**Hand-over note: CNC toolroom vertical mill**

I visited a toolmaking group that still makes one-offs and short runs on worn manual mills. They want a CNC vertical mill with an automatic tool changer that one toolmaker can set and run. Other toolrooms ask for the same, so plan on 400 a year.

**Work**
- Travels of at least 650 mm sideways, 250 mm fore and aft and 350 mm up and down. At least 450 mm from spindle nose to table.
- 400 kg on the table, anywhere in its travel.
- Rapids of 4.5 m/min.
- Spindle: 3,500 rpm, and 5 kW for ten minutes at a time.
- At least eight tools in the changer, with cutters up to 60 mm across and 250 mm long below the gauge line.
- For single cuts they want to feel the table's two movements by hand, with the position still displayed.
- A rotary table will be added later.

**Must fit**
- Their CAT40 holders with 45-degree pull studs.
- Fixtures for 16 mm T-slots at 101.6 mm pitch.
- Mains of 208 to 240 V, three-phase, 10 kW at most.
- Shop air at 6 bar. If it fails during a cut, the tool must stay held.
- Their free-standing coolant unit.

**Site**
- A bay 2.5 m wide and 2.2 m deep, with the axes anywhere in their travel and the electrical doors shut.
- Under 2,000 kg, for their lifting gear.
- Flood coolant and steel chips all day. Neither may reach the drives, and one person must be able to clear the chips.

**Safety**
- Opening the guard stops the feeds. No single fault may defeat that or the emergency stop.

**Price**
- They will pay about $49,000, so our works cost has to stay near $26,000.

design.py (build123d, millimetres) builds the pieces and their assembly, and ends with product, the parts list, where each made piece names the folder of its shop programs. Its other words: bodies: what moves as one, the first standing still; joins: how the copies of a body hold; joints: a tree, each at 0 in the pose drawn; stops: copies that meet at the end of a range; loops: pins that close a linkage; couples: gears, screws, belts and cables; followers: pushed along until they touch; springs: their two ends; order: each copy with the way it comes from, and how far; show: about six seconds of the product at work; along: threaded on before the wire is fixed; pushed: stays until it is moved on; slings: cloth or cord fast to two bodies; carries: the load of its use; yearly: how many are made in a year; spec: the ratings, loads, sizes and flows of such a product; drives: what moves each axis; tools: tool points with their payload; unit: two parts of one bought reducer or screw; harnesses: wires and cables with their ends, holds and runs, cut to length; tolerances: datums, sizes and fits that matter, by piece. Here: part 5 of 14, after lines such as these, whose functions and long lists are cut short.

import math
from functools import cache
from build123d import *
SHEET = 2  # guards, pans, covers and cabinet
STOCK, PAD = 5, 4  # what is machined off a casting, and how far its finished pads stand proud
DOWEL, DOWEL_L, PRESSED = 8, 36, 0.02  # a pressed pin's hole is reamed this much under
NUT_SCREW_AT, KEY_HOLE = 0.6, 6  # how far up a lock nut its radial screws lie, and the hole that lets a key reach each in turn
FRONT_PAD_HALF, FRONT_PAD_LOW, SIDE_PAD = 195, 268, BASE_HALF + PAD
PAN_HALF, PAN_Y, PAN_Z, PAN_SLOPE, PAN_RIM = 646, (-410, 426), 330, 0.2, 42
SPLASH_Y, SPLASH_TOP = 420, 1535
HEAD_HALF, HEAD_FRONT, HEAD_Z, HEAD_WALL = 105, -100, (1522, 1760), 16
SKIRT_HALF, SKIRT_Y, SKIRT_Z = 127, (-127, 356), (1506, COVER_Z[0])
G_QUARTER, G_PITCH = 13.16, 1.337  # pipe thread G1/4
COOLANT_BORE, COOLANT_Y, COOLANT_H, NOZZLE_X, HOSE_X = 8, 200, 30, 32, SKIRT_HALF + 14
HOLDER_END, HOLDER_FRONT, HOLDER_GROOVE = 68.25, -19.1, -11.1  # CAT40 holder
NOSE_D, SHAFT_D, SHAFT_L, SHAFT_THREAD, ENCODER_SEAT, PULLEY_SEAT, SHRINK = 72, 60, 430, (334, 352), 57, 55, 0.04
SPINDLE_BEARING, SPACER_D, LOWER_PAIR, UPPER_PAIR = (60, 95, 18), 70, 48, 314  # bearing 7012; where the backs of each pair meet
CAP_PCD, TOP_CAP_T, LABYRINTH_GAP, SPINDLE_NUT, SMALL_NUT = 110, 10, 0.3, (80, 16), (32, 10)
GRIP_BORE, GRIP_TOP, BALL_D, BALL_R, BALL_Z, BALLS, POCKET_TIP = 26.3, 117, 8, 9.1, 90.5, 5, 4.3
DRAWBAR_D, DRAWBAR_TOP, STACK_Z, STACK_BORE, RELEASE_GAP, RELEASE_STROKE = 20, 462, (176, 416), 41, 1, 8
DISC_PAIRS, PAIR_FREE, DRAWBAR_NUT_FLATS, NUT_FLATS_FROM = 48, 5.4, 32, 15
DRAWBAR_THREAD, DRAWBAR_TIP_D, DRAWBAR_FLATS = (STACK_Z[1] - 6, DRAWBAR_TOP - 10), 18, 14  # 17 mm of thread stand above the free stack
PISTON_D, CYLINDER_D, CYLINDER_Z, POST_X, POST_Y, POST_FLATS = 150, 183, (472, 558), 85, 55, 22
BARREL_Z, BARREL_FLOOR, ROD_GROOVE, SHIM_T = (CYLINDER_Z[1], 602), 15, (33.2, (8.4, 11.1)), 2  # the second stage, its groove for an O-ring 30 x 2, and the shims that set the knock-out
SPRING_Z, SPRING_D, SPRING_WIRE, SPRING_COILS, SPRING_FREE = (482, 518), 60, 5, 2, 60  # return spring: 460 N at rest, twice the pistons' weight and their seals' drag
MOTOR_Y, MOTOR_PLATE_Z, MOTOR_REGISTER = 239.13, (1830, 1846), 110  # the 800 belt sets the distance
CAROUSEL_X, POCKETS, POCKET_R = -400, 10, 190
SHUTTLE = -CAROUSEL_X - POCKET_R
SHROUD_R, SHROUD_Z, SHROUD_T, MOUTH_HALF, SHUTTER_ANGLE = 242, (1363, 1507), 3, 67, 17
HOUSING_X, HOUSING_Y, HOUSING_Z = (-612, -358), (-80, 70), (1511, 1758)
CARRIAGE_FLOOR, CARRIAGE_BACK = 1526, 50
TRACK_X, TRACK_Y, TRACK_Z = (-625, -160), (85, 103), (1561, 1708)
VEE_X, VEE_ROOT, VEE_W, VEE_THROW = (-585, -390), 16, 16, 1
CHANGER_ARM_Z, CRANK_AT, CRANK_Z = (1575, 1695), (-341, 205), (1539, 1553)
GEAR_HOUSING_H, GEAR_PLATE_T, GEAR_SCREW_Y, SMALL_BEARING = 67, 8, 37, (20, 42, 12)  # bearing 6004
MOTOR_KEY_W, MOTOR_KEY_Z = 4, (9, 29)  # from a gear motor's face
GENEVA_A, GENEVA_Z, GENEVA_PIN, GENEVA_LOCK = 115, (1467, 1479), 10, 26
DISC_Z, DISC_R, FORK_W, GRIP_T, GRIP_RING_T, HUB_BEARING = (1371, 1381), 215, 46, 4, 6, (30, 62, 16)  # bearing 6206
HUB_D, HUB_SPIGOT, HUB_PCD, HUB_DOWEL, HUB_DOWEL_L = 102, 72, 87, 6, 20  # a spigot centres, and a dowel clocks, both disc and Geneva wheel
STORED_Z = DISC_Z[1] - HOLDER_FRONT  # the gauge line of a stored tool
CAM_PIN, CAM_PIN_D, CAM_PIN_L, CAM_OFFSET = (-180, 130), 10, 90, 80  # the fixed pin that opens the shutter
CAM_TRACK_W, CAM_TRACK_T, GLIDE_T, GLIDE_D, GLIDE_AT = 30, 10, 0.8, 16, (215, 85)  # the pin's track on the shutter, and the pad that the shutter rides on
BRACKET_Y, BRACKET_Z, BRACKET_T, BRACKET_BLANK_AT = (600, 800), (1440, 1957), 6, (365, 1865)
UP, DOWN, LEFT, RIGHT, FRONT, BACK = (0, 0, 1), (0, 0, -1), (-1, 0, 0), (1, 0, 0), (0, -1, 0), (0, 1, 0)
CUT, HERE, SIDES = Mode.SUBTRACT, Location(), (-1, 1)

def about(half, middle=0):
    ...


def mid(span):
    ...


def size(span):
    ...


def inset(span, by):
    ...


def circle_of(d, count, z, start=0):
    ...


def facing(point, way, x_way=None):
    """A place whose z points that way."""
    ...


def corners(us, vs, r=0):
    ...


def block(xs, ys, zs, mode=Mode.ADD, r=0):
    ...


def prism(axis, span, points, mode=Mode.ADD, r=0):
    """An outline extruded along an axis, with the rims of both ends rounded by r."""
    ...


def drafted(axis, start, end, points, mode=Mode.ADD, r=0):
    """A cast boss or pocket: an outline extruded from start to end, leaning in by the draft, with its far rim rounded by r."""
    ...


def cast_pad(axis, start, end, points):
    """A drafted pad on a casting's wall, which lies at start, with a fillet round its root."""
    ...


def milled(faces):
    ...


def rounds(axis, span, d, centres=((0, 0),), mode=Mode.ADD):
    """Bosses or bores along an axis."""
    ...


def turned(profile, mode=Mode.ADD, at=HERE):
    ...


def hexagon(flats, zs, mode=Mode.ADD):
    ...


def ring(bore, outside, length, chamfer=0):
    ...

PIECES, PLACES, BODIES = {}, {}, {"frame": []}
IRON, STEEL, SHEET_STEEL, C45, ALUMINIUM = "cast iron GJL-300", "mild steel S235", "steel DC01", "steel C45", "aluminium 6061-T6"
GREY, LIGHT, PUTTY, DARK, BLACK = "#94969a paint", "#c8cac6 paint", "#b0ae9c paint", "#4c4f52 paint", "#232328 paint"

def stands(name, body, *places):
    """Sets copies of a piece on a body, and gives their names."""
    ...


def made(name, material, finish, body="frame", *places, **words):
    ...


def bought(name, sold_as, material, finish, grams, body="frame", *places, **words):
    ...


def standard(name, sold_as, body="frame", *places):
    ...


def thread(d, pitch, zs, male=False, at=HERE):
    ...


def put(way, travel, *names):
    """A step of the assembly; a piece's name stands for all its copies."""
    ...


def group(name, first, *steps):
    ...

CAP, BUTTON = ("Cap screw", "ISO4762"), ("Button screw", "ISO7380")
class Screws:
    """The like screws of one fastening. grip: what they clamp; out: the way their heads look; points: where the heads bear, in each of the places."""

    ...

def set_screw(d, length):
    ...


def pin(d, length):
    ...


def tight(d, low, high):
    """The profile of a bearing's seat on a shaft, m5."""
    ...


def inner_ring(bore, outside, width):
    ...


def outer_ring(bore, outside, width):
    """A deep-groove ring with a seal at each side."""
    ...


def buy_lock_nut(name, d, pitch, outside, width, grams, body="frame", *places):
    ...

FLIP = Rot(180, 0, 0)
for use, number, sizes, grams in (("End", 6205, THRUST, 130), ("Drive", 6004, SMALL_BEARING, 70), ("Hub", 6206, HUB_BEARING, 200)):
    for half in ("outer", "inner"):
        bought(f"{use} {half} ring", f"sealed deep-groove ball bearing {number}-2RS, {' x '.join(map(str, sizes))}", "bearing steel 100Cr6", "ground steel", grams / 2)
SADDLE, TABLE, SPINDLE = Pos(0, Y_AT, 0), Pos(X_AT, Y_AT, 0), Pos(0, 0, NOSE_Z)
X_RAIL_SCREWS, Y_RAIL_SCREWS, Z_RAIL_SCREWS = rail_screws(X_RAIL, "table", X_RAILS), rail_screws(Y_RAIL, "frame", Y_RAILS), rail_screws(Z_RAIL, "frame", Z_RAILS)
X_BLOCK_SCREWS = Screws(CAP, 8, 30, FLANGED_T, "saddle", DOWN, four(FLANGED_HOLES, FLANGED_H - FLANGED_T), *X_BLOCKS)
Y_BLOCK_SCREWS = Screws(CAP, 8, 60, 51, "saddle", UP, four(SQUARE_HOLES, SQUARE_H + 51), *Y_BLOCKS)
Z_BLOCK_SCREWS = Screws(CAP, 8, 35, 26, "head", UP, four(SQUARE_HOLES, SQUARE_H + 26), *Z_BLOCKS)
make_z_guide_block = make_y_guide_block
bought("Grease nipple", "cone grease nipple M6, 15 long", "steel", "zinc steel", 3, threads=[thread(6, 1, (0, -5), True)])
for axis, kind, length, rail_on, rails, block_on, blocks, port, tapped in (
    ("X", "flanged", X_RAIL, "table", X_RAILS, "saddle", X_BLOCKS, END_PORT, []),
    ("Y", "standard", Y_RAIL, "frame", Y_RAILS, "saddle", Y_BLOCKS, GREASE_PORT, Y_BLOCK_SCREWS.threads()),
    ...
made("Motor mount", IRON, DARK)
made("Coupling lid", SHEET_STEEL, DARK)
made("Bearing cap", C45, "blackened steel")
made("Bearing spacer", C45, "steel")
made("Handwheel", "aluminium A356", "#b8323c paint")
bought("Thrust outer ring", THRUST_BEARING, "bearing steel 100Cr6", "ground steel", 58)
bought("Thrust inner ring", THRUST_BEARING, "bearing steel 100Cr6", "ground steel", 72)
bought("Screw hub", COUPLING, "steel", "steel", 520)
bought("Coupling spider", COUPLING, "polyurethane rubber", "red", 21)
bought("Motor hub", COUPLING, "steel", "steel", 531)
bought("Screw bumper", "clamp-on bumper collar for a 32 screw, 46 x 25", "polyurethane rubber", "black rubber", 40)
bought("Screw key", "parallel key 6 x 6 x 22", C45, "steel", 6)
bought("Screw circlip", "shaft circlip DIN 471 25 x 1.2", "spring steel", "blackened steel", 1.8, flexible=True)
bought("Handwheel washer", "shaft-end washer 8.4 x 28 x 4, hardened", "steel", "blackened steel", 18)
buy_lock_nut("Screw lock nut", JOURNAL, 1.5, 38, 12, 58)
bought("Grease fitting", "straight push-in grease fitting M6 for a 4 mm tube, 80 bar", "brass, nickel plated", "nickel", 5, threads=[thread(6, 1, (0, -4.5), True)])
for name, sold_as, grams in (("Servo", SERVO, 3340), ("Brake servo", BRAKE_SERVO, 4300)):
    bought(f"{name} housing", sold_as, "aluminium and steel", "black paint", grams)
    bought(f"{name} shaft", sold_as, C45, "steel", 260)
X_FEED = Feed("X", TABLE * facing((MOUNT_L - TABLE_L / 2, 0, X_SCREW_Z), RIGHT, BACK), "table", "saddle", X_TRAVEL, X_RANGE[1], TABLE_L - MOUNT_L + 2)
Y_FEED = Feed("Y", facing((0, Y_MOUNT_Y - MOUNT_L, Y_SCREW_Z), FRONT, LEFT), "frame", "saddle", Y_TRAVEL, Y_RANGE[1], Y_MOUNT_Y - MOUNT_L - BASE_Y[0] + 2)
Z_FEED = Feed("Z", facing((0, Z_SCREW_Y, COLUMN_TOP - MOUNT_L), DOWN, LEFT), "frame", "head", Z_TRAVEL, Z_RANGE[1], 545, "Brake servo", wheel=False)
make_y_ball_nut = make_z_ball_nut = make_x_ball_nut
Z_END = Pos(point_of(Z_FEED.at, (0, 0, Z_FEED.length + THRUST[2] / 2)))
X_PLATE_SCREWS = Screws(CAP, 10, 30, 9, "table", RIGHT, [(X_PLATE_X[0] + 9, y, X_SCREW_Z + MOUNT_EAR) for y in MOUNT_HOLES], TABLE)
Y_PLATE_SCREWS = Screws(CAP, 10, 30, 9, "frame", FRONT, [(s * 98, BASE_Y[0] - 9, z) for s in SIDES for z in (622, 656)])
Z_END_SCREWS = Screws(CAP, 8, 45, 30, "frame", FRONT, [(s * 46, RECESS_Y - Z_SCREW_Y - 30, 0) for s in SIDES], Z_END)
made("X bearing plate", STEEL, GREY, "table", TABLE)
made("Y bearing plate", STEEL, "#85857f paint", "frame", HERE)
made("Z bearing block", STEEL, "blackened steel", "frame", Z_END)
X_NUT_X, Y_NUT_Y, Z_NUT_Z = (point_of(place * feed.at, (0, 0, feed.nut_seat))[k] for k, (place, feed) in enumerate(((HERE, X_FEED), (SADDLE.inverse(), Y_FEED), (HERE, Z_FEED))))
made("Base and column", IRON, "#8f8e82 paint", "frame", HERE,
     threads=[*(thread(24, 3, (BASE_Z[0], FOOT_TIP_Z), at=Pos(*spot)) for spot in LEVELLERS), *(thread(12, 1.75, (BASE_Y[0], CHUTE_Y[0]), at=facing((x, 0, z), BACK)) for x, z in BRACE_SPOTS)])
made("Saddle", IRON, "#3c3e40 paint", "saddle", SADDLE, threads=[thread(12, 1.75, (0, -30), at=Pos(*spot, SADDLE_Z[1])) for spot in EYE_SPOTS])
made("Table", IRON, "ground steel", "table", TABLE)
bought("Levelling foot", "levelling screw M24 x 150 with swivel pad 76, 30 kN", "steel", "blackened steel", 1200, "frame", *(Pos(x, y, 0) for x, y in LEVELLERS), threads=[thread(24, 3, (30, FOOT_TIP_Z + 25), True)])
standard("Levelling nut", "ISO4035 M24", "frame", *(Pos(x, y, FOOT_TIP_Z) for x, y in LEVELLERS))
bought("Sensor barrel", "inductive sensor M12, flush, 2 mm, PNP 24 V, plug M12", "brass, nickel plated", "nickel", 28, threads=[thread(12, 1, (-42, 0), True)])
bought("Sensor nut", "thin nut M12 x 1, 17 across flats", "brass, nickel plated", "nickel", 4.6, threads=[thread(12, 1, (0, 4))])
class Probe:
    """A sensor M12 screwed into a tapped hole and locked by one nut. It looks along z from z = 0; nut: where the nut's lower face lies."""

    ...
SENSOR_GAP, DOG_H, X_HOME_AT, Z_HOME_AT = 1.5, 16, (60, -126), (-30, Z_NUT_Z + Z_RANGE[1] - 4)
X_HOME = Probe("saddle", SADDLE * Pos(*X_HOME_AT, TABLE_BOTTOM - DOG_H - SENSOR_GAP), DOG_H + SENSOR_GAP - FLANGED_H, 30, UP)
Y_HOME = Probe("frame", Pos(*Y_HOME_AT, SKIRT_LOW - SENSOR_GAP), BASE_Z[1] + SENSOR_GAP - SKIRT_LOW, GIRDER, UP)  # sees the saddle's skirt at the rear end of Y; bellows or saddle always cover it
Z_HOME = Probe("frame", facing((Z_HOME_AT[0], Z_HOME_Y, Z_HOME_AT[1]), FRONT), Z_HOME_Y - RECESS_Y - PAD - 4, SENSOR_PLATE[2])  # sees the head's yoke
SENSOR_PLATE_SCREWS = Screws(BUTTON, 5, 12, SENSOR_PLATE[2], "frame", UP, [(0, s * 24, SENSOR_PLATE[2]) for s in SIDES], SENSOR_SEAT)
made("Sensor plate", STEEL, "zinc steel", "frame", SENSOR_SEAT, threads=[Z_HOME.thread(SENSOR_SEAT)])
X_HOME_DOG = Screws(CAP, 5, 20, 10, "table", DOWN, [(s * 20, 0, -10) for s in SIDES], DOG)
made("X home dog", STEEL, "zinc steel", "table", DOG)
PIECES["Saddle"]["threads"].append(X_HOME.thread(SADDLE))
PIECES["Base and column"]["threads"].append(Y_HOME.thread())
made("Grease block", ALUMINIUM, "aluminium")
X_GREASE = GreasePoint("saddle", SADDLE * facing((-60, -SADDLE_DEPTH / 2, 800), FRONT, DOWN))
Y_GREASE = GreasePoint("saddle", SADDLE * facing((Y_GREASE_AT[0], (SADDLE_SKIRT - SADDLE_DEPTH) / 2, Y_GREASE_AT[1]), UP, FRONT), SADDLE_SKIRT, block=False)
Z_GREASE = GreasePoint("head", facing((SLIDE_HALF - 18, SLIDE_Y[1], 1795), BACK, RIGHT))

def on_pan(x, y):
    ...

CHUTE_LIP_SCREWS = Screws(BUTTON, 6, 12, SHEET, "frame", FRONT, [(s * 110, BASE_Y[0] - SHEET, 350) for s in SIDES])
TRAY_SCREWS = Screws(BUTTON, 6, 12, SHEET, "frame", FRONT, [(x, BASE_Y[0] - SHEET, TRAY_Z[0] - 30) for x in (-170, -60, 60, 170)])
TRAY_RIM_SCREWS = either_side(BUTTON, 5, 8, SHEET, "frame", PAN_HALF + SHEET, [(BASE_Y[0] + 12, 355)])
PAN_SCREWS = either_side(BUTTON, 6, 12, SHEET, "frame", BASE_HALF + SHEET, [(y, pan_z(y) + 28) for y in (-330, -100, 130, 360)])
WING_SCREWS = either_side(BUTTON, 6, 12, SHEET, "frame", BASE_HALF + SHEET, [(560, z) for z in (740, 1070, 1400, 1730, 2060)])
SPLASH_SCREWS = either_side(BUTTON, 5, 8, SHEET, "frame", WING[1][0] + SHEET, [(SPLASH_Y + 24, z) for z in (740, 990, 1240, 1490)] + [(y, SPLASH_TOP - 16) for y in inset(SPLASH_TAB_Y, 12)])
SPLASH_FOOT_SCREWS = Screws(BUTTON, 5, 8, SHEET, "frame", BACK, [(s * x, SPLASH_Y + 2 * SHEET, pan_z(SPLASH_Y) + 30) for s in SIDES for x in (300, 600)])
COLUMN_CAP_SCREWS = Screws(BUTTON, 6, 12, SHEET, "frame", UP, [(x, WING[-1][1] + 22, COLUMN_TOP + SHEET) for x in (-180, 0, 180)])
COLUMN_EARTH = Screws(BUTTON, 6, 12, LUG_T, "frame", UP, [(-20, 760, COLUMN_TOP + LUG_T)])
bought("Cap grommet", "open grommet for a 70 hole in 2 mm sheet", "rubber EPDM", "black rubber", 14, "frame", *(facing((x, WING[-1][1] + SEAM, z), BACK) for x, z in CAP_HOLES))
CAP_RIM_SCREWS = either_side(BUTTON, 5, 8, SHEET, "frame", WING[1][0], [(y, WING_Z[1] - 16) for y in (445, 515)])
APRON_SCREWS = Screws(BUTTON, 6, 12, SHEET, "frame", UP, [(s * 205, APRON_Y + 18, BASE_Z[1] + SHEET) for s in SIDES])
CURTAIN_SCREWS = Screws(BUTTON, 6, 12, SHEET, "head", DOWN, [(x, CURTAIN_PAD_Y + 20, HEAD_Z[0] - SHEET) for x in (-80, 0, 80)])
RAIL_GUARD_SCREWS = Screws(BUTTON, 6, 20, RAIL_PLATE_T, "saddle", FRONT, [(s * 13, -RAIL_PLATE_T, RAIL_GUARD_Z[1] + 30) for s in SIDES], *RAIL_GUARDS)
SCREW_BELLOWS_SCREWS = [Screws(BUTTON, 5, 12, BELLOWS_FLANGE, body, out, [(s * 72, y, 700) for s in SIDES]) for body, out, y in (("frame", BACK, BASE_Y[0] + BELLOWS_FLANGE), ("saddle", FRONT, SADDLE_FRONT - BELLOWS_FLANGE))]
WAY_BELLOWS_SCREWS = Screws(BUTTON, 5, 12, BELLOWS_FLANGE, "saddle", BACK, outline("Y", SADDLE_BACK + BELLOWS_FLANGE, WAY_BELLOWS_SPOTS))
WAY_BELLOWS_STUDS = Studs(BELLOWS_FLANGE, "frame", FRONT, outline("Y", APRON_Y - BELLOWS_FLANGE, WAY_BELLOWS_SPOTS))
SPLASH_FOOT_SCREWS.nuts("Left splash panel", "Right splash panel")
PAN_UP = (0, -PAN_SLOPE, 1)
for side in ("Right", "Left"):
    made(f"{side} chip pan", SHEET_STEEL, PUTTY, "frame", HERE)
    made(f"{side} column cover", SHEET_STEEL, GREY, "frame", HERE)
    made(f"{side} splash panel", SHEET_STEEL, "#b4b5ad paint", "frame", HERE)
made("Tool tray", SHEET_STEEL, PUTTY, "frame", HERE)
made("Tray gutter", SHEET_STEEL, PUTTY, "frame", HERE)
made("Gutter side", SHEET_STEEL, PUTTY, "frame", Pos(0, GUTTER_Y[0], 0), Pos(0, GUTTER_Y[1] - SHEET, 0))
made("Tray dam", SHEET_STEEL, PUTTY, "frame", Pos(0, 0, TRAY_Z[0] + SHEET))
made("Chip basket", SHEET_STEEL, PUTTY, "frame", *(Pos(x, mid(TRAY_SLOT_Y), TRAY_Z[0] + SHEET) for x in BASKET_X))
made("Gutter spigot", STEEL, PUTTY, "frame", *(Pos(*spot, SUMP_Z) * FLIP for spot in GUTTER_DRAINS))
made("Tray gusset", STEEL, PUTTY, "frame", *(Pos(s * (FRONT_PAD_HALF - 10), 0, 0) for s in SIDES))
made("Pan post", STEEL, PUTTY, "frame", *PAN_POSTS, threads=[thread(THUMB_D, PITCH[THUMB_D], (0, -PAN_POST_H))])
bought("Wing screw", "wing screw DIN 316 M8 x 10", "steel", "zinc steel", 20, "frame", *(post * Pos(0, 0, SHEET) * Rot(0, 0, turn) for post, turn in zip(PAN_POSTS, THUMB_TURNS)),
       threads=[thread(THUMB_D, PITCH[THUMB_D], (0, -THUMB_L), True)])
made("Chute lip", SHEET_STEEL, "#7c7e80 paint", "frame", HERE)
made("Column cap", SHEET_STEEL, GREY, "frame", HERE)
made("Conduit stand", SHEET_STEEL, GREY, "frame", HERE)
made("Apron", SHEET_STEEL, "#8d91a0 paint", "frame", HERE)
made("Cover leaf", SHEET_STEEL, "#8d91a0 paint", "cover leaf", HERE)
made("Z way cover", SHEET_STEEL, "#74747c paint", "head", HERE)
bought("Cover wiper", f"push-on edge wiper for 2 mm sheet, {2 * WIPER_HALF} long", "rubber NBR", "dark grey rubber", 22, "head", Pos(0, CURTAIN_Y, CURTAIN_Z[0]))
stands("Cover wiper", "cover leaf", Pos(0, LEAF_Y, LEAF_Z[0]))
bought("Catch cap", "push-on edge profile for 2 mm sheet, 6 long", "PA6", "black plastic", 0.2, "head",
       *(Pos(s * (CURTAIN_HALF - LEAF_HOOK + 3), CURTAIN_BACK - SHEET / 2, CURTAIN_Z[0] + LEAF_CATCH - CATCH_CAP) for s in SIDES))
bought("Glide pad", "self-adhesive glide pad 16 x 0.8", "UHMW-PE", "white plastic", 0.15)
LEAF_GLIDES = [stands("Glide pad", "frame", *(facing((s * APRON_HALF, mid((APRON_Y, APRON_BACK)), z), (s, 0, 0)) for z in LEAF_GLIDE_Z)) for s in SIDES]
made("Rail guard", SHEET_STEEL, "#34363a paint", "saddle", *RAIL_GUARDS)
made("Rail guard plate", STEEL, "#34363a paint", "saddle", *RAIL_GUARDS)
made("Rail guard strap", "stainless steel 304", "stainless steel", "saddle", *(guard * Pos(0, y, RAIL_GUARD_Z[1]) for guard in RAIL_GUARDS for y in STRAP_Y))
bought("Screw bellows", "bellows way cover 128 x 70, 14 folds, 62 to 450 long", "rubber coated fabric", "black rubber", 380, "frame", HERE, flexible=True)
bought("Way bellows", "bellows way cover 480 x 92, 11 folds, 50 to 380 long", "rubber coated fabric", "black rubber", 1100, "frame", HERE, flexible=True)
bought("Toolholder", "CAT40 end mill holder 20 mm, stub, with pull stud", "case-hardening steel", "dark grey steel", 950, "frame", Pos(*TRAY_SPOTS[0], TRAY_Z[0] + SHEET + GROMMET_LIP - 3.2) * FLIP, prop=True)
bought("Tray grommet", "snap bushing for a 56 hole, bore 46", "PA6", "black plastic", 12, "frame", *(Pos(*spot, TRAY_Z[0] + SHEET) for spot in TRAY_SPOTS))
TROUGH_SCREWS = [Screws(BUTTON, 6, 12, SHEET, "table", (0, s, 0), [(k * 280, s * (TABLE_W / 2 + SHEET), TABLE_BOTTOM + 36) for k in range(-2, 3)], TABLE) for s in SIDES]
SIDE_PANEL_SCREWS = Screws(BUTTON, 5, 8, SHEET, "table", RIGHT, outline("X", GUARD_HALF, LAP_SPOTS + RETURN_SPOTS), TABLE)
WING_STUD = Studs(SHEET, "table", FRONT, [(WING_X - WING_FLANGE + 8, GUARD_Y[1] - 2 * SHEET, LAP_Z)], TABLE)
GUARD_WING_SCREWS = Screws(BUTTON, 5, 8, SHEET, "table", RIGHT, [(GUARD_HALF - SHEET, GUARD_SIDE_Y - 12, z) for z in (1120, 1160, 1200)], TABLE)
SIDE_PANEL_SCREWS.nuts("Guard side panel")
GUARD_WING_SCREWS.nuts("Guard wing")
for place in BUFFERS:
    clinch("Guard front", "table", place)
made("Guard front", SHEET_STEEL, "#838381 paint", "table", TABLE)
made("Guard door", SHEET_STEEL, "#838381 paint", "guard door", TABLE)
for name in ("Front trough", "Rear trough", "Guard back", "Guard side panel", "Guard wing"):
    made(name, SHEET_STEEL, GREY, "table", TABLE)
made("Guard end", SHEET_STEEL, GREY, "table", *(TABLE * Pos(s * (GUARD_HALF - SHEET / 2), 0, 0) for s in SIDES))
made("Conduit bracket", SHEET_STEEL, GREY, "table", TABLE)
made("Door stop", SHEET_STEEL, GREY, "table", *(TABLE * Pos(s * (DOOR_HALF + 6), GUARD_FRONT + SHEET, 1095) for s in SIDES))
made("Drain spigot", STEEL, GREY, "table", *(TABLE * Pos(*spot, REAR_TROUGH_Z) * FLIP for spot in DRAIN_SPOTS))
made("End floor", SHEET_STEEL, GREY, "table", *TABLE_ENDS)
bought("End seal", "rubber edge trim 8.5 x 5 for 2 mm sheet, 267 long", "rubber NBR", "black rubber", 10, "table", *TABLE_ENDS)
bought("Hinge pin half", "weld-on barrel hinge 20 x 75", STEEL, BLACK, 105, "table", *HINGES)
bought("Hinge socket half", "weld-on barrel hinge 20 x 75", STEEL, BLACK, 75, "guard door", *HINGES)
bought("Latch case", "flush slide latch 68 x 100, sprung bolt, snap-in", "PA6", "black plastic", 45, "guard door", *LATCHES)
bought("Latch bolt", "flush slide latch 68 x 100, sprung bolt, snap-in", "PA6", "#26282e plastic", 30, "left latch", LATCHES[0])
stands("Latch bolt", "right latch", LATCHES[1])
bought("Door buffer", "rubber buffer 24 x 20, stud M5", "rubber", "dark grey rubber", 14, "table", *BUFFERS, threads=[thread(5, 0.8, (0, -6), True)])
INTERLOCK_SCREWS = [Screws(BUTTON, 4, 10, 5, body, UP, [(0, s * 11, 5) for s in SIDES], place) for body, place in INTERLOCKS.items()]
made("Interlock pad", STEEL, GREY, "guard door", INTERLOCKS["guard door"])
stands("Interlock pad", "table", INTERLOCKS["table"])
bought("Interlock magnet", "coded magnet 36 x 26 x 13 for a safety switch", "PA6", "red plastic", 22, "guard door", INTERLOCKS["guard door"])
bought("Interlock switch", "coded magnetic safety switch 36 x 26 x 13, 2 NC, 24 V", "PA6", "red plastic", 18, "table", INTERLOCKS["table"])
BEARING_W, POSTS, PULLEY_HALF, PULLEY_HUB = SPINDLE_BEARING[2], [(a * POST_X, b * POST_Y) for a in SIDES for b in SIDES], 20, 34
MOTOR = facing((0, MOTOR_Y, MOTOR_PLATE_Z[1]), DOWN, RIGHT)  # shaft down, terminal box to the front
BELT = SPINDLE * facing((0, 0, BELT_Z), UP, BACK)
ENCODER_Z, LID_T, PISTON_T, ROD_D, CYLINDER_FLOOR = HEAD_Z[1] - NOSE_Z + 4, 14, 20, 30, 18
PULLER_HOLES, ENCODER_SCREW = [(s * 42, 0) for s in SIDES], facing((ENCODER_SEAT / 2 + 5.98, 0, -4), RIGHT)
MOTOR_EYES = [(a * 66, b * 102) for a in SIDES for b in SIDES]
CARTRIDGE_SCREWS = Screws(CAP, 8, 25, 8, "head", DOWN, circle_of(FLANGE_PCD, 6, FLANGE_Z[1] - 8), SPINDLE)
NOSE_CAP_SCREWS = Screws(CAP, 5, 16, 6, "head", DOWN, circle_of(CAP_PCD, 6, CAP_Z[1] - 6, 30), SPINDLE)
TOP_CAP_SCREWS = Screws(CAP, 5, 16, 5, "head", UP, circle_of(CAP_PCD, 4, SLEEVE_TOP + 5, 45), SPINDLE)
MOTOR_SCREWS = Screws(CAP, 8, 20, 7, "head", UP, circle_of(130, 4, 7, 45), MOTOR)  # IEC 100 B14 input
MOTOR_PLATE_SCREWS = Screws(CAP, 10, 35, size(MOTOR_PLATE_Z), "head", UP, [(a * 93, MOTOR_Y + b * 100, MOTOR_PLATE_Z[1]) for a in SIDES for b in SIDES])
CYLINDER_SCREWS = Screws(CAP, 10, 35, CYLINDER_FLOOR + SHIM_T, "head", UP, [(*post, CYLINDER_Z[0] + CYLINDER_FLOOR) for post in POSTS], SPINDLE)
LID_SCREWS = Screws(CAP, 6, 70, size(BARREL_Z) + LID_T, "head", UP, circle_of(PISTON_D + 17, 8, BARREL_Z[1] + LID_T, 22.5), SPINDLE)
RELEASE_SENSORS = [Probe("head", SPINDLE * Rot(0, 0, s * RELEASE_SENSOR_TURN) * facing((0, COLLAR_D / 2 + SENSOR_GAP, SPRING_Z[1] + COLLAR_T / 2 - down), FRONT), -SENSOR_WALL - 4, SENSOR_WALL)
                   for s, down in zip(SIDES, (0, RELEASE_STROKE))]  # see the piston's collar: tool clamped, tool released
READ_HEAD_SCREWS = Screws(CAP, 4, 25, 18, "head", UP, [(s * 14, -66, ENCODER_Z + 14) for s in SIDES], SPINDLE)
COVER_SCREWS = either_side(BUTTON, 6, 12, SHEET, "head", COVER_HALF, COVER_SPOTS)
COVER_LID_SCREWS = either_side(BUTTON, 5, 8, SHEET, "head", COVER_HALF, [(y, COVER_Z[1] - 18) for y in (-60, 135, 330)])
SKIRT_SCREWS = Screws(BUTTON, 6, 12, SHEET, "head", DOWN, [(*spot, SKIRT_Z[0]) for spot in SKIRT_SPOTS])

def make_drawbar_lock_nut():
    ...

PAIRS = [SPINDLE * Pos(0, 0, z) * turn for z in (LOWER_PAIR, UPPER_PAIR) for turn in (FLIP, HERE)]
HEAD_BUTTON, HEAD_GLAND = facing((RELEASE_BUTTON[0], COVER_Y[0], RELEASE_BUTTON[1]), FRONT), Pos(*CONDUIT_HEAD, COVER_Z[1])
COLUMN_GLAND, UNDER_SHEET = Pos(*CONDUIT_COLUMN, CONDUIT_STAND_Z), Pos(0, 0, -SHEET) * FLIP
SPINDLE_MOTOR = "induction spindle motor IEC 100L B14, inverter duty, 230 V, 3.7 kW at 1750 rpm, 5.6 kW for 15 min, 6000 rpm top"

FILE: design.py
made("Head", IRON, DARK, "head", HERE, threads=[thread(12, 1.75, (HEAD_Z[1], HEAD_Z[1] - 25), at=Pos(*post)) for post in POSTS])
made("Spindle sleeve", C45, "blackened steel", "head", SPINDLE)
made("Nose cap", C45, "blackened steel", "head", SPINDLE)
made("Top cap", C45, "blackened steel", "head", SPINDLE)
made("Spindle shaft", "case-hardening steel 16MnCr5", "ground steel", "spindle", SPINDLE, threads=[thread(SHAFT_D, 2, SHAFT_THREAD, True)])
made("Spindle spacer", C45, "ground steel", "spindle", SPINDLE * Pos(0, 0, LOWER_PAIR + BEARING_W))
made("Spindle pulley", C45, "blackened steel", "spindle", BELT, threads=[thread(10, 1.5, about(PULLEY_HALF), at=Pos(*spot)) for spot in PULLER_HOLES])
made("Drawbar", "alloy steel 42CrMo4", "ground steel", "drawbar", SPINDLE, threads=[thread(DRAWBAR_D, 1, DRAWBAR_THREAD, True)])
made("Drawbar nut", C45, "steel", "drawbar", SPINDLE * Pos(0, 0, STACK_Z[1]), threads=[thread(DRAWBAR_D, 1, (0, 24))])
made("Release post", "free-cutting steel 11SMnPb30", "zinc steel", "head", *(Pos(*post, HEAD_Z[1]) for post in POSTS), threads=[thread(12, 1.75, (-22, -4), True)])
made("Release cylinder", ALUMINIUM, "#55565e anodised", "head", SPINDLE, threads=[probe.thread(SPINDLE) for probe in RELEASE_SENSORS])
made("Booster barrel", ALUMINIUM, "#55565e anodised", "head", SPINDLE * Pos(0, 0, BARREL_Z[0]))
made("Release lid", ALUMINIUM, "aluminium", "head", SPINDLE * Pos(0, 0, BARREL_Z[1]))
made("Release piston", C45, "steel", "release piston", SPINDLE)
made("Booster piston", C45, "steel", "booster piston", SPINDLE)
made("Return spring", "spring steel", "steel", "head", SPINDLE * Pos(0, 0, SPRING_Z[0]))
made("Motor plate", STEEL, "blackened steel", "head", MOTOR, threads=[thread(8, 1.25, (0, size(MOTOR_PLATE_Z)), at=Pos(*spot)) for spot in MOTOR_EYES])
made("Head cover", SHEET_STEEL, "#9c9d9f paint", "head", HERE)
made("Head lid", SHEET_STEEL, "#9c9d9f paint", "head", HERE)
made("Head skirt", SHEET_STEEL, "#9c9d9f paint", "head", HERE)
for name, grams, body in (("Spindle outer ring", 184, "head"), ("Spindle inner ring", 226, "spindle")):
    bought(name, "angular contact bearing 7012, 60 x 95 x 18, 15 deg, P4", "bearing steel 100Cr6", "ground steel", grams, body, *PAIRS)
buy_lock_nut("Spindle lock nut", SHAFT_D, 2, *SPINDLE_NUT, 260, "spindle", SPINDLE * Pos(0, 0, UPPER_PAIR + BEARING_W))
buy_lock_nut("Drawbar lock nut", DRAWBAR_D, 1, *SMALL_NUT, 36, "drawbar", SPINDLE * Pos(0, 0, STACK_Z[1] + 24))
standard("Gripper ball", f"BALL {BALL_D}", "drawbar", *(SPINDLE * Pos(spot) for spot in circle_of(2 * BALL_R, BALLS, BALL_Z)))
standard("Piston seal", "ORING 143x4", "release piston", SPINDLE * Pos(0, 0, CYLINDER_Z[1] - PISTON_T / 2))
stands("Piston seal", "booster piston", SPINDLE * Pos(0, 0, BARREL_Z[1] - PISTON_T / 2))
standard("Lid seal", "ORING 153x2", "head", *(SPINDLE * Pos(0, 0, z + 0.75) for z in BARREL_Z))
standard("Rod seal", "ORING 30x2", "head", SPINDLE * Pos(0, 0, BARREL_Z[0] + mid(ROD_GROOVE[1])))
bought("Release shim", "laminated shim 10.5 x 22 x 2, peels in layers of 0.05", "stainless steel", "stainless steel", 4.6, "head", *(SPINDLE * Pos(*post, CYLINDER_Z[0] - SHIM_T) for post in POSTS))

bought("Disc spring stack", f"stack of {2 * DISC_PAIRS} disc springs DIN 2093 A, 40 x 20.4 x 2.25, nested in pairs, free {DISC_PAIRS * PAIR_FREE:.0f}, 13000 N", "spring steel", "phosphated, dark grey", 1576,
       "spindle", SPINDLE * Pos(0, 0, STACK_Z[0]))
bought("Air elbow", "push-in elbow G1/4 for 8 mm tube", "brass, nickel plated", "nickel", 24, "head", SPINDLE * Pos(0, 0, BARREL_Z[1] + LID_T), threads=[thread(G_QUARTER, G_PITCH, (0, -8), True)])
bought("Spindle belt", "timing belt round-tooth 8 mm, 30 wide, endless, 800 long, 100 teeth", "rubber", "black rubber", 115, "head", BELT, flexible=True)
bought("Motor pulley", "timing pulley round-tooth 8 mm, 32 teeth, 30 mm belt, flanged, keyed bore 28", "steel", "blackened steel", 1450, "spindle motor", BELT * Pos(MOTOR_Y, 0, 0),
       threads=[thread(6, 1, (17.3, 27), at=facing((0, 0, PULLEY_HUB - 7), FRONT))])
standard("Pulley set screw", "ISO4026 M6x10", "spindle motor", BELT * facing((MOTOR_Y, -27, PULLEY_HUB - 7), FRONT))
bought("Spindle motor housing", SPINDLE_MOTOR, "aluminium", "dark grey paint", 28500, "head", MOTOR, threads=MOTOR_SCREWS.threads())
bought("Spindle motor shaft", SPINDLE_MOTOR, C45, "steel", 1020, "spindle motor", MOTOR)
bought("Encoder ring", "magnetic encoder ring 57 x 80 x 12 with hub, 1024 lines and index", "stainless steel", "steel", 300, "spindle", SPINDLE * Pos(0, 0, ENCODER_Z), threads=[thread(4, 0.7, (0, -6), at=ENCODER_SCREW)])
standard("Encoder set screw", "ISO4026 M4x6", "spindle", SPINDLE * Pos(0, 0, ENCODER_Z) * ENCODER_SCREW)
bought("Encoder head", "read head for a magnetic ring, 5 V, line driver", "zinc", "black paint", 60, "head", SPINDLE)
bought("Conduit gland", "conduit gland M63 x 1.5 for a 56 conduit", "PA6", "black plastic", 70, "head", HEAD_GLAND, threads=[thread(63, 1.5, (0, -12), True)])
bought("Conduit gland nut", "gland lock nut M63 x 1.5", "PA6", "black plastic", 14, "head", HEAD_GLAND * UNDER_SHEET, threads=[thread(63, 1.5, (0, 7))])
stands("Conduit gland", "frame", COLUMN_GLAND)
stands("Conduit gland nut", "frame", COLUMN_GLAND * UNDER_SHEET)
bought("Release button", "square push button 16 mm, momentary, 1 NO, 24 V", "PA6", "black plastic", 12, "head", HEAD_BUTTON, threads=[thread(16, 1, (0, -14), True)])
bought("Release button nut", "panel nut M16 x 1", "PA6", "black plastic", 1, "head", HEAD_BUTTON * Pos(0, 0, -SHEET) * FLIP, threads=[thread(16, 1, (0, 4))])

# Release valve and coolant nozzle. The coolant pump stands apart: its line starts at a hose tail on the arm bracket.
COOLANT, VALVE = Pos(0, COOLANT_Y, SKIRT_Z[0]), SPINDLE * Pos(0, -38, BARREL_Z[1] + LID_T)
COOLANT_X, COOLANT_Z, TAIL_L, TAIL_BORE = (NOZZLE_X - 14, HOSE_X + 20), -COOLANT_H / 2, 28, 6.5
NOZZLE_AIM = facing((0, 0, -15), (-NOZZLE_X, -COOLANT_Y, -240))
UNION_D, UNION_HEAD, UNION_L = 20, 5, 18
UNIONS = [facing((292, BRACKET_Y[0], SPLASH_TOP + 14), FRONT), facing((-612, SPLASH_Y, 570), FRONT)]  # the pump's two hoses are screwed in from behind
HOSE_TAILS, FLUSH_TAIL = [COOLANT * Pos(HOSE_X, 0, 0), UNIONS[0] * Pos(0, 0, UNION_HEAD)], UNIONS[1] * Pos(0, 0, UNION_HEAD)
NOZZLE_FOOT = 12
FLUSH_NOZZLE = facing(on_pan(-575, -385), (-0.7, 1, PAN_SLOPE), PAN_UP) * Rot(0, 0, 180) * Pos(-NOZZLE_FOOT, 0, 0)  # washes the chips along the tray
UNION_STEPS = [(put(FRONT, 30, f"Bulkhead union-{k}"), put(BACK, 30, f"Bulkhead nut-{k}")) for k in (1, 2)]
COOLANT_SCREWS = Screws(BUTTON, 5, 8, SHEET, "head", UP, [(55, -7, SHEET), (100, 7, SHEET)], COOLANT)
VALVE_SCREWS = Screws(CAP, 4, 30, 24, "head", UP, [(x, 0, 24) for x in (2, 36)], VALVE)


def make_coolant_block():
    with BuildPart() as part:
        block(COOLANT_X, about(12.5), (-COOLANT_H, 0))
        rounds("X", (NOZZLE_X, COOLANT_X[1]), COOLANT_BORE, [(0, COOLANT_Z)], CUT)
        rounds("X", (COOLANT_X[1] - 11, COOLANT_X[1]), 10, [(0, COOLANT_Z)], CUT)
        for x, face, depth in ((HOSE_X, 0, -10), (NOZZLE_X, -COOLANT_H, 10)):  # G1/4 ports
            rounds("Z", (face, face + depth), G_QUARTER, [(x, 0)], CUT)
            rounds("Z", (face, COOLANT_Z + 0.4 * depth), 11.8, [(x, 0)], CUT)
        COOLANT_SCREWS.tap()
    return part.part


def make_coolant_plug():
    return set_screw(10, 8)


def hose_tail(d):
    with BuildPart() as tail:
        turned([(0, -8), (G_QUARTER, -8), (G_QUARTER, 0), (d + 1.5, 0), (d + 1.5, 8), (d, 8), (d, 14), (d + 1, 14), (d, 20), (d + 1, 20), (d - 0.5, TAIL_L), (0, TAIL_L)])
        hexagon(17, (0, 6))
        rounds("Z", (-8, TAIL_L), TAIL_BORE, mode=CUT)
    return tail.part


def ferrule(d, hose):
    """Crimped over the hose and onto the collar of its tail."""
    with BuildPart() as sleeve:
        turned([(d + 1.5, 6), (hose + 1, 6, 0.5), (hose + 1, TAIL_L - 1), (hose - 0.6, TAIL_L - 1), (hose - 0.6, 8), (d + 1.5, 8)])
    return sleeve.part


def make_hose_ferrule():
    return ferrule(9, 13)


def make_flush_ferrule():
    return ferrule(13, 19)


def make_hose_tail():
    return hose_tail(9)


def make_flush_tail():
    return hose_tail(13)


def make_flush_nozzle():
    """Its foot, with the magnet, lies toward x."""
    with BuildPart() as nozzle:
        add(hose_tail(13))
        block((-9, NOZZLE_FOOT), about(10), (-20, 0), r=2)
        rounds("Z", (-20, 0), TAIL_BORE, mode=CUT)
    return nozzle.part


def make_bulkhead_union():
    with BuildPart() as union:
        hexagon(24, (0, UNION_HEAD))
        rounds("Z", (-UNION_L, 0), UNION_D)
        rounds("Z", (-UNION_L, UNION_HEAD), G_QUARTER, mode=CUT)  # G1/4 port
    return union.part


def make_bulkhead_nut():
    with BuildPart() as nut:
        hexagon(27, (-5, 0))
        rounds("Z", (-5, 0), UNION_D, mode=CUT)
    return nut.part


def make_coolant_nozzle():
    """A ball-jointed nozzle, aimed at the tool."""
    with BuildPart() as nozzle:
        rounds("Z", (-10, 8), G_QUARTER)
        hexagon(17, (-6, 0))
        with Locations((0, 0, -15)):
            Sphere(10)
        turned([(0, 0), (12, 0), (12, 40), (7, 60), (0, 60)], at=NOZZLE_AIM)
        rounds("Z", (-18, 8), 7, mode=CUT)
        turned([(0, 0), (5, 0), (5, 60), (0, 60)], CUT, NOZZLE_AIM)
    return nozzle.part


def make_release_valve():
    with BuildPart() as valve:
        block((-10, 45), about(13), (0, 24))
        block((-45, -10), about(11), (1, 30))  # coil
        rounds("X", (40, 45), 8, [(0, 12)], CUT)  # push-in 8, to the cylinder
        rounds("Z", (12, 24), 8, [(19, 0)], CUT)  # push-in 8, from the regulator
        VALVE_SCREWS.drill()
    return valve.part


made("Coolant block", ALUMINIUM, "aluminium", "head", COOLANT)
bought("Coolant plug", "socket plug M10 x 1, 8 long, with sealant", "brass", "brass", 5, "head", COOLANT * facing((COOLANT_X[1], 0, COOLANT_Z), RIGHT), threads=[thread(10, 1, (0, -8), True)])
bought("Coolant nozzle", "ball-jointed coolant nozzle G1/4, bore 5, 60 long", "brass", "nickel", 85, "head", COOLANT * Pos(NOZZLE_X, 0, -COOLANT_H), threads=[thread(G_QUARTER, G_PITCH, (0, 8), True)])
bought("Hose tail", "hose tail G1/4 for a 9 mm hose", "brass", "nickel", 22, "head", HOSE_TAILS[0], threads=[thread(G_QUARTER, G_PITCH, (0, -8), True)])
stands("Hose tail", "frame", HOSE_TAILS[1])
bought("Flush tail", "hose tail G1/4 for a 13 mm hose", "brass", "nickel", 28, "frame", FLUSH_TAIL, threads=[thread(G_QUARTER, G_PITCH, (0, -8), True)])
bought("Flush nozzle", "wash-down nozzle for a 13 mm hose, with a pot magnet in its foot", "steel", "nickel", 70, "frame", FLUSH_NOZZLE)
bought("Hose ferrule", "crimp ferrule for a 13 x 9 hose", "brass", "nickel", 6, "head", HOSE_TAILS[0])
stands("Hose ferrule", "frame", HOSE_TAILS[1])
bought("Flush ferrule", "crimp ferrule for a 19 x 13 hose", "brass", "nickel", 10, "frame", FLUSH_TAIL, FLUSH_NOZZLE)
bought("Bulkhead union", "bulkhead union G1/4 inside, M20 x 1.5 outside", "brass", "nickel", 40, "frame", *UNIONS, threads=[thread(G_QUARTER, G_PITCH, (UNION_HEAD, -UNION_L)), thread(UNION_D, 1.5, (0, -UNION_L), True)])
bought("Bulkhead nut", "panel nut M20 x 1.5", "brass", "nickel", 12, "frame", *(union * Pos(0, 0, -t) for union, t in zip(UNIONS, (BRACKET_T, SHEET))), threads=[thread(UNION_D, 1.5, (0, -5))])
bought("Release valve", "3/2 air valve, push-in 8, spring return, coil 24 V 3 W", "aluminium", "aluminium", 170, "head", VALVE)

# ---------------------------------------------------------------- tool changer
CAROUSEL, GEAR_MOTOR = Pos(CAROUSEL_X, 0, 0), "dc gear motor 56 x 154, shaft 12 with key 4 x 20, 24 V 50 W, 30 rpm, 10 N m"
GENEVA_X, YOKE_X, GEAR_TOP, BEARING_SPAN, SHAFT_HOLE = CAROUSEL_X - GENEVA_A, CRANK_AT[0] - SHUTTLE / 2, GEAR_HOUSING_H + GEAR_PLATE_T, 42, 32
made("Drive housing", ALUMINIUM, "#55565e anodised")
made("Drive plate", ALUMINIUM, "aluminium")
made("Drive spacer", STEEL, "steel")
buy_lock_nut("Drive lock nut", 20, 1, *SMALL_NUT, 36)
bought("Gear motor shaft", GEAR_MOTOR, C45, "steel", 35)


class GearDrive:
    """A gear motor over a shaft in two ball bearings. The housing stands on z = 0, and the shaft reaches down to a cross pin at pin_z."""

    def __init__(self, shaft, carrier, body, at, pin_z):
        self.shaft, self.body, self.pin_z, self.copy = shaft, body, pin_z - at.position.Z, {}
        motor, upper = Pos(0, 0, GEAR_TOP) * FLIP, Pos(0, 0, BEARING_SPAN - SMALL_BEARING[2])
        made(shaft, C45, "blackened steel", body, at, threads=[thread(20, 1, (BEARING_SPAN, BEARING_SPAN + 12), True)])
        for name, on, place in (("Drive housing", carrier, HERE), ("Drive plate", carrier, HERE), ("Gear motor", carrier, motor), ("Gear motor shaft", body, motor),
                                ("Drive spacer", body, Pos(0, 0, SMALL_BEARING[2])), ("Drive lock nut", body, Pos(0, 0, BEARING_SPAN))):
            self.copy[name], = stands(name, on, at * place)
        self.rings = list(zip(stands("Drive outer ring", carrier, at, at * upper), stands("Drive inner ring", body, at, at * upper)))
        self.set_screw, = standard("Set screw", "ISO4026 M5x5", body, at * facing((11, 0, 60), RIGHT))
        self.cross_pin, = standard("Cross pin", "ISO2338 6x36", body, at * facing((0, -18, self.pin_z), BACK))
        self.motor_screws = Screws(BUTTON, 5, 12, 4.5, carrier, UP, circle_of(44, 4, 4.5, 45), at * motor)
        self.screws = Screws(CAP, 6, 85, GEAR_TOP, carrier, UP, [(0, s * GEAR_SCREW_Y, GEAR_TOP) for s in SIDES], at)
        self.motor = [self.copy["Gear motor"], self.copy["Gear motor shaft"]]

    def __iter__(self):
        c = self.copy
        yield group(f"{self.body} motor", self.motor, put(DOWN, 50, c["Drive plate"]), *self.motor_screws)
        yield group(f"{self.body} drive", [c["Drive housing"]], put(DOWN, 30, *self.rings[0]), put(UP, 60, c["Drive spacer"]), put(UP, 60, *self.rings[1]), put(DOWN, 90, self.shaft), put(UP, 40, c["Drive lock nut"]),
                    put(UP, 50, f"@{self.body} motor"), put(RIGHT, 40, self.set_screw))
        yield from (put(UP, 30 - self.pin_z, f"@{self.body} drive"), *self.screws)


CRANK_DRIVE = GearDrive("Crank shaft", "frame", "crank", Pos(*CRANK_AT, CHANGER_ARM_Z[1]), CRANK_Z[1] + 9)
GENEVA_DRIVE = GearDrive("Geneva shaft", "carriage", "geneva driver", Pos(GENEVA_X, 0, CARRIAGE_FLOOR), GENEVA_Z[1] + 16)
bought("Gear motor", GEAR_MOTOR, "steel and zinc", "#4a4b54 paint", 1700, threads=CRANK_DRIVE.motor_screws.threads())

ARM_PAD_Y, ARM_BEAM_X, ARM_FLANGE_X, ARM_FLANGE_T = (590, 790), about(55, CRANK_AT[0]), (-520, -215), 20
LOWER_VEES, UPPER_VEES = ([(x, z) for x in VEE_X] for z in inset(TRACK_Z, -VEE_ROOT - 0.05))  # the upper wheels carry; eccentrics set the lower ones
VEE_STAND, VEE_WASHER_T = mid(TRACK_Y) - VEE_W / 2 - HOUSING_Y[1], 1.6
GRIPS = [CAROUSEL * Rot(0, 0, 360 * k / POCKETS) * Pos(POCKET_R, 0, STORED_Z) for k in range(POCKETS)]  # each at its holder's gauge line
HUB_DOWEL_AT = (-HUB_PCD / 2, 0)
HUB_Z, SHROUD_SPOTS = (DISC_Z[0], GENEVA_Z[1]), [(-200, -58), (-200, 58), (28, -62), (-62, 42)]  # the pull studs pass between these screws
SHUTTLE_DOGS, COUNT_AT, POCKET_ONE_AT, SHUTTER_Z = (-590, -395), (GENEVA_X - 41, 0), (CAROUSEL_X, -58), SHROUD_Z[1] + GLIDE_T
CHANGER_ARM_SCREWS = Screws(CAP, 12, 40, 22, "frame", LEFT, [(-SIDE_PAD - 22, y, z) for y in inset(ARM_PAD_Y, 25) for z in inset(CHANGER_ARM_Z, -20)])
TRACK_SCREWS = Screws(CAP, 10, 25, 7, "frame", FRONT, [(x, TRACK_Y[1] - 7, z) for x in inset(ARM_FLANGE_X, 25) for z in about(30, mid(TRACK_Z))])
VEE_SCREWS = [Screws(CAP, d, 50, grip, "carriage", BACK, [(x + throw, HOUSING_Y[1] + grip, z) for x, z in spots])
              for d, grip, throw, spots in ((12, VEE_STAND + VEE_W, 0, UPPER_VEES), (8, VEE_STAND + VEE_W + VEE_WASHER_T, VEE_THROW, LOWER_VEES))]
DOG_SCREWS = Screws(CAP, 8, 12, 0, "carriage", BACK, [(x, HOUSING_Y[1], mid(TRACK_Z)) for x in SHUTTLE_DOGS])  # the shuttle's sensors see their heads
CARRIAGE_X = inset(HOUSING_X, SHEET)
GUSSETS = [Pos(x, CARRIAGE_BACK, CARRIAGE_FLOOR) for x in inset(CARRIAGE_X, 12)]
FLOOR_SCREWS = Screws(CAP, 8, 25, 6, "carriage", DOWN, [(YOKE_X + x, mid((CARRIAGE_BACK, HOUSING_Y[1])), CARRIAGE_FLOOR - 6) for x in (-120, -35, 35)])
GUSSET_SCREWS = [Screws(CAP, 6, 20, 8, "carriage", DOWN, [(0, -50, -8)], *GUSSETS), Screws(CAP, 6, 25, 13, "carriage", BACK, [(0, 13, z) for z in (40, 86)], *GUSSETS)]
YOKE_SCREWS = Screws(CAP, 8, 20, 10, "carriage", UP, [(YOKE_X, y, CARRIAGE_FLOOR + 10) for y in (-25, 30)])
SHROUD_SCREWS = Screws(BUTTON, 6, 20, SHROUD_T + HOUSING_Z[0] - SHROUD_Z[1], "carriage", DOWN, [(*spot, SHROUD_Z[1] - SHROUD_T) for spot in SHROUD_SPOTS], CAROUSEL)
AXLE_SCREW = Screws(CAP, 12, 30, 7, "carriage", UP, [(0, 0, CARRIAGE_FLOOR + 6)], CAROUSEL)
HOUSING_SCREWS = [Screws(BUTTON, 5, 12, SHEET, "carriage", (s, 0, 0), [(x, mid((CARRIAGE_BACK, HOUSING_Y[1])), z) for z in (1585, 1690)]) for s, x in zip(SIDES, HOUSING_X)]
WHEEL_SCREWS = Screws(CAP, 6, 25, size(GENEVA_Z), "carousel", UP, circle_of(HUB_PCD, 5, GENEVA_Z[1]), CAROUSEL)
DISC_SCREWS = Screws(CAP, 6, 20, size(DISC_Z), "carousel", DOWN, circle_of(HUB_PCD, 5, DISC_Z[0]), CAROUSEL)
GRIP_SCREWS = Screws(BUTTON, 6, 25, GRIP_T + 2 * GRIP_RING_T, "carousel", UP, [(-60, s * 14, HOLDER_GROOVE + GRIP_T / 2 + GRIP_RING_T) for s in SIDES], *GRIPS)
CAM_BLOCK_Z = (TRACK_Z[0] + 12, TRACK_Z[0] + 42)
CAM_BLOCK_SCREWS = Screws(CAP, 6, 50, 40, "frame", BACK, [(CAM_PIN[0] + s * 11.5, TRACK_Y[1] + 40, mid(CAM_BLOCK_Z)) for s in SIDES])
SHUTTLE_SENSORS_X = (SHUTTLE_DOGS[0], SHUTTLE_DOGS[1] + SHUTTLE)  # parked, and at the spindle
SHUTTLE_SENSORS = [Probe("frame", facing((x, TRACK_Y[0] - 5.5, mid(TRACK_Z)), FRONT), -size(TRACK_Y) - 9.5, size(TRACK_Y)) for x in SHUTTLE_SENSORS_X]
CAROUSEL_SENSORS = [Probe("carriage", facing((*spot, GENEVA_Z[1] + 9 + SENSOR_GAP), DOWN), GENEVA_Z[1] + 5 + SENSOR_GAP - CARRIAGE_FLOOR, CARRIAGE_FLOOR - HOUSING_Z[0]) for spot in (COUNT_AT, POCKET_ONE_AT)]
DRIVE_OUTLINE, MOTOR_KEYWAY_Z = corners(about(28), about(GEAR_SCREW_Y + 9), 22), (GEAR_TOP - MOTOR_KEY_Z[1] - 1, GEAR_TOP)


def make_drive_housing():
    (_, seat, width), top = SMALL_BEARING, GEAR_HOUSING_H
    with BuildPart() as housing:
        prism("Z", (0, GEAR_HOUSING_H), DRIVE_OUTLINE)
        turned([(0, 0), (seat + 1, 0), (seat, 0.5), (seat, width), (36, width), (36, BEARING_SPAN - width), (seat, BEARING_SPAN - width), (seat, top - 0.5), (seat + 1, top), (0, top)], CUT)
        rounds("X", (0, 30), 8, [(0, 60)], CUT)  # reaches the set screw
        rounds("X", (0, 30), KEY_HOLE, [(0, BEARING_SPAN + NUT_SCREW_AT * SMALL_NUT[1])], CUT)  # reaches the lock nut's screws
        CRANK_DRIVE.screws.drill()
    return housing.part

def make_drive_plate():
    with BuildPart() as plate:
        prism("Z", (GEAR_HOUSING_H, GEAR_TOP), DRIVE_OUTLINE)
        rounds("Z", (GEAR_HOUSING_H, GEAR_TOP), 32, mode=CUT)
        CRANK_DRIVE.screws.drill()
        CRANK_DRIVE.motor_screws.drill(PLACES["Drive plate"][0], sunk=GEAR_PLATE_T)
    return plate.part


def make_gear_motor():
    with BuildPart() as motor:
        turned([(12.2, 4), (32, 4), (32, 0), (56, 0), (56, -61.5), (52, -61.5), (52, -150), (46, -153.5), (0, -153.5), (0, -12), (12.2, -12)])
        CRANK_DRIVE.motor_screws.tap()
    return motor.part


def make_gear_motor_shaft():
    with BuildPart() as shaft:
        rounds("Z", (-12, 32), 12)
        prism("X", (-7.5, 0), corners(about(MOTOR_KEY_W / 2), MOTOR_KEY_Z, 1.9))
    return shaft.part


def drive_shaft(drive, below):
    """Ends `below` its cross pin; the motor's shaft goes into its top."""
    (d, _, width), end, seat, relief, top = SMALL_BEARING, drive.pin_z - below, drive.pin_z + 7, BEARING_SPAN - 2, GEAR_HOUSING_H - 1
    with BuildPart() as shaft:
        turned([(0, end), (d - 0.03, end, 0.5), (d - 0.03, seat), (26, seat), (26, 0), *tight(d, 0, width)[1:], *tight(d, BEARING_SPAN - width, relief)[:-1], (d - 1.6, relief), (d - 1.6, BEARING_SPAN),
                (d, BEARING_SPAN), (d, BEARING_SPAN + 12, 0.7), (d - 1.6, BEARING_SPAN + 12), (d - 1.6, top, 0.5), (12, top), (12, top - 25), (11.8, top - 25), (11.8, top - 26), (0, top - 26)])
        prism("X", (-d, 0), corners(about(MOTOR_KEY_W / 2), MOTOR_KEYWAY_Z, 1.9), CUT)
        rounds("X", (0, 10), 5, [(0, 60)], CUT)
        rounds("Y", about(10), 6 - PRESSED, [(0, drive.pin_z)], CUT)
    return shaft.part


def make_crank_shaft():
    return drive_shaft(CRANK_DRIVE, 22)


def make_geneva_shaft():
    return drive_shaft(GENEVA_DRIVE, 12)


def make_drive_spacer():
    return ring(SMALL_BEARING[0] + 0.1, 26, BEARING_SPAN - 2 * SMALL_BEARING[2], 0.4)


def make_drive_outer_ring():
    return outer_ring(*SMALL_BEARING)


def make_drive_inner_ring():
    return inner_ring(*SMALL_BEARING)


make_drive_lock_nut = make_drawbar_lock_nut


def make_set_screw():
    return set_screw(5, 5)


def make_cross_pin():
    return pin(6, 36)


ARM_FACES = [(RIGHT, -SIDE_PAD, inset(ARM_PAD_Y, -STOCK), inset(CHANGER_ARM_Z, -45)), (FRONT, inset(ARM_FLANGE_X, -STOCK), TRACK_Y[1], inset(CHANGER_ARM_Z, -STOCK)),
             (UP, ARM_BEAM_X, about(60, CRANK_AT[1]), CHANGER_ARM_Z[1])]


@cache
def arm_casting():
    """A ribbed channel, open below and parted at its top."""
    bottom, top, (left, right), (near, far), wall = CHANGER_ARM_Z[0], CHANGER_ARM_Z[1] - PAD, ARM_BEAM_X, inset(ARM_PAD_Y, 10), 13
    pad, flange = -SIDE_PAD - CHANGER_ARM_SCREWS.grip - STOCK, TRACK_Y[1] + ARM_FLANGE_T + 2
    between, ribs = inset(ARM_BEAM_X, wall), (flange - 2, 290, 410, 530)
    with BuildPart() as casting:
        drafted("Z", top, bottom, [(ARM_FLANGE_X[0], TRACK_Y[1] - 6, 4), (ARM_FLANGE_X[1], TRACK_Y[1] - 6, 4), (ARM_FLANGE_X[1], flange, 8), (right, flange, 12), (right, near, 18),
                                   (pad + 10, near), (pad + 10, far), (left, far, 110), (left, flange, 20), (ARM_FLANGE_X[0], flange, 8)])
        for end in inset(CHANGER_ARM_Z, -38):
            drafted("Z", top, end, corners((pad, 7 - SIDE_PAD), ARM_PAD_Y, 6))
        cast_pad("Z", top, CHANGER_ARM_Z[1] + 3, corners(about(32, CRANK_AT[0]), about(50, CRANK_AT[1]), 24))
        for low, high in zip(ribs, ribs[1:]):
            drafted("Z", bottom, top - wall, corners(between, inset((low, high), 4), 16), CUT, r=6)
        drafted("Z", bottom, top - wall, [(between[0], ribs[-1] + 4, 16), (between[1], ribs[-1] + 4, 16), (between[1], near + wall, 16), (pad - 2, near + wall, 16), (pad - 2, far - wall, 16), (between[0], far - wall, 97)], CUT, r=6)
    return casting.part


def make_changer_arm():
    with BuildPart() as arm:
        add(arm_casting())
        milled(ARM_FACES)
        rounds("Z", CHANGER_ARM_Z, SHAFT_HOLE, [CRANK_AT], CUT)
        CHANGER_ARM_SCREWS.drill(sunk=2 * STOCK)
        rounds("Y", (TRACK_Y[1], TRACK_Y[1] + 2 * ARM_FLANGE_T), TRACK_SCREWS.d, [tuple(seat.position)[::2] for seat in TRACK_SCREWS.seats], CUT)
        CRANK_DRIVE.screws.tap(HERE)
    return arm.part


def make_shuttle_track():
    """A plate whose upper and lower edges are 90 degree vees."""
    (front, back), (bottom, top), vee = TRACK_Y, TRACK_Z, size(TRACK_Y) / 2
    with BuildPart() as track:
        prism("X", TRACK_X, [(front, bottom + vee), (front + vee - 1, bottom + 1), (back - vee + 1, bottom + 1), (back, bottom + vee), (back, top - vee), (back - vee + 1, top - 1), (front + vee - 1, top - 1), (front, top - vee)])
        rounds("Y", TRACK_Y, 12, [(x, mid(TRACK_Z)) for x in SHUTTLE_SENSORS_X], CUT)
        TRACK_SCREWS.drill(sunk=size(TRACK_Y))
        CAM_BLOCK_SCREWS.tap()
    return track.part


def make_vee_wheel():
    half, root = VEE_W / 2, 2 * VEE_ROOT
    with BuildPart() as wheel:
        turned([(12, -half), (root + 14, -half), (root + 14, -7), (root, 0), (root + 14, 7), (root + 14, half), (12, half)])
    return wheel.part


def make_wheel_spacer():
    return ring(12.2, 20, VEE_STAND, 0.4)
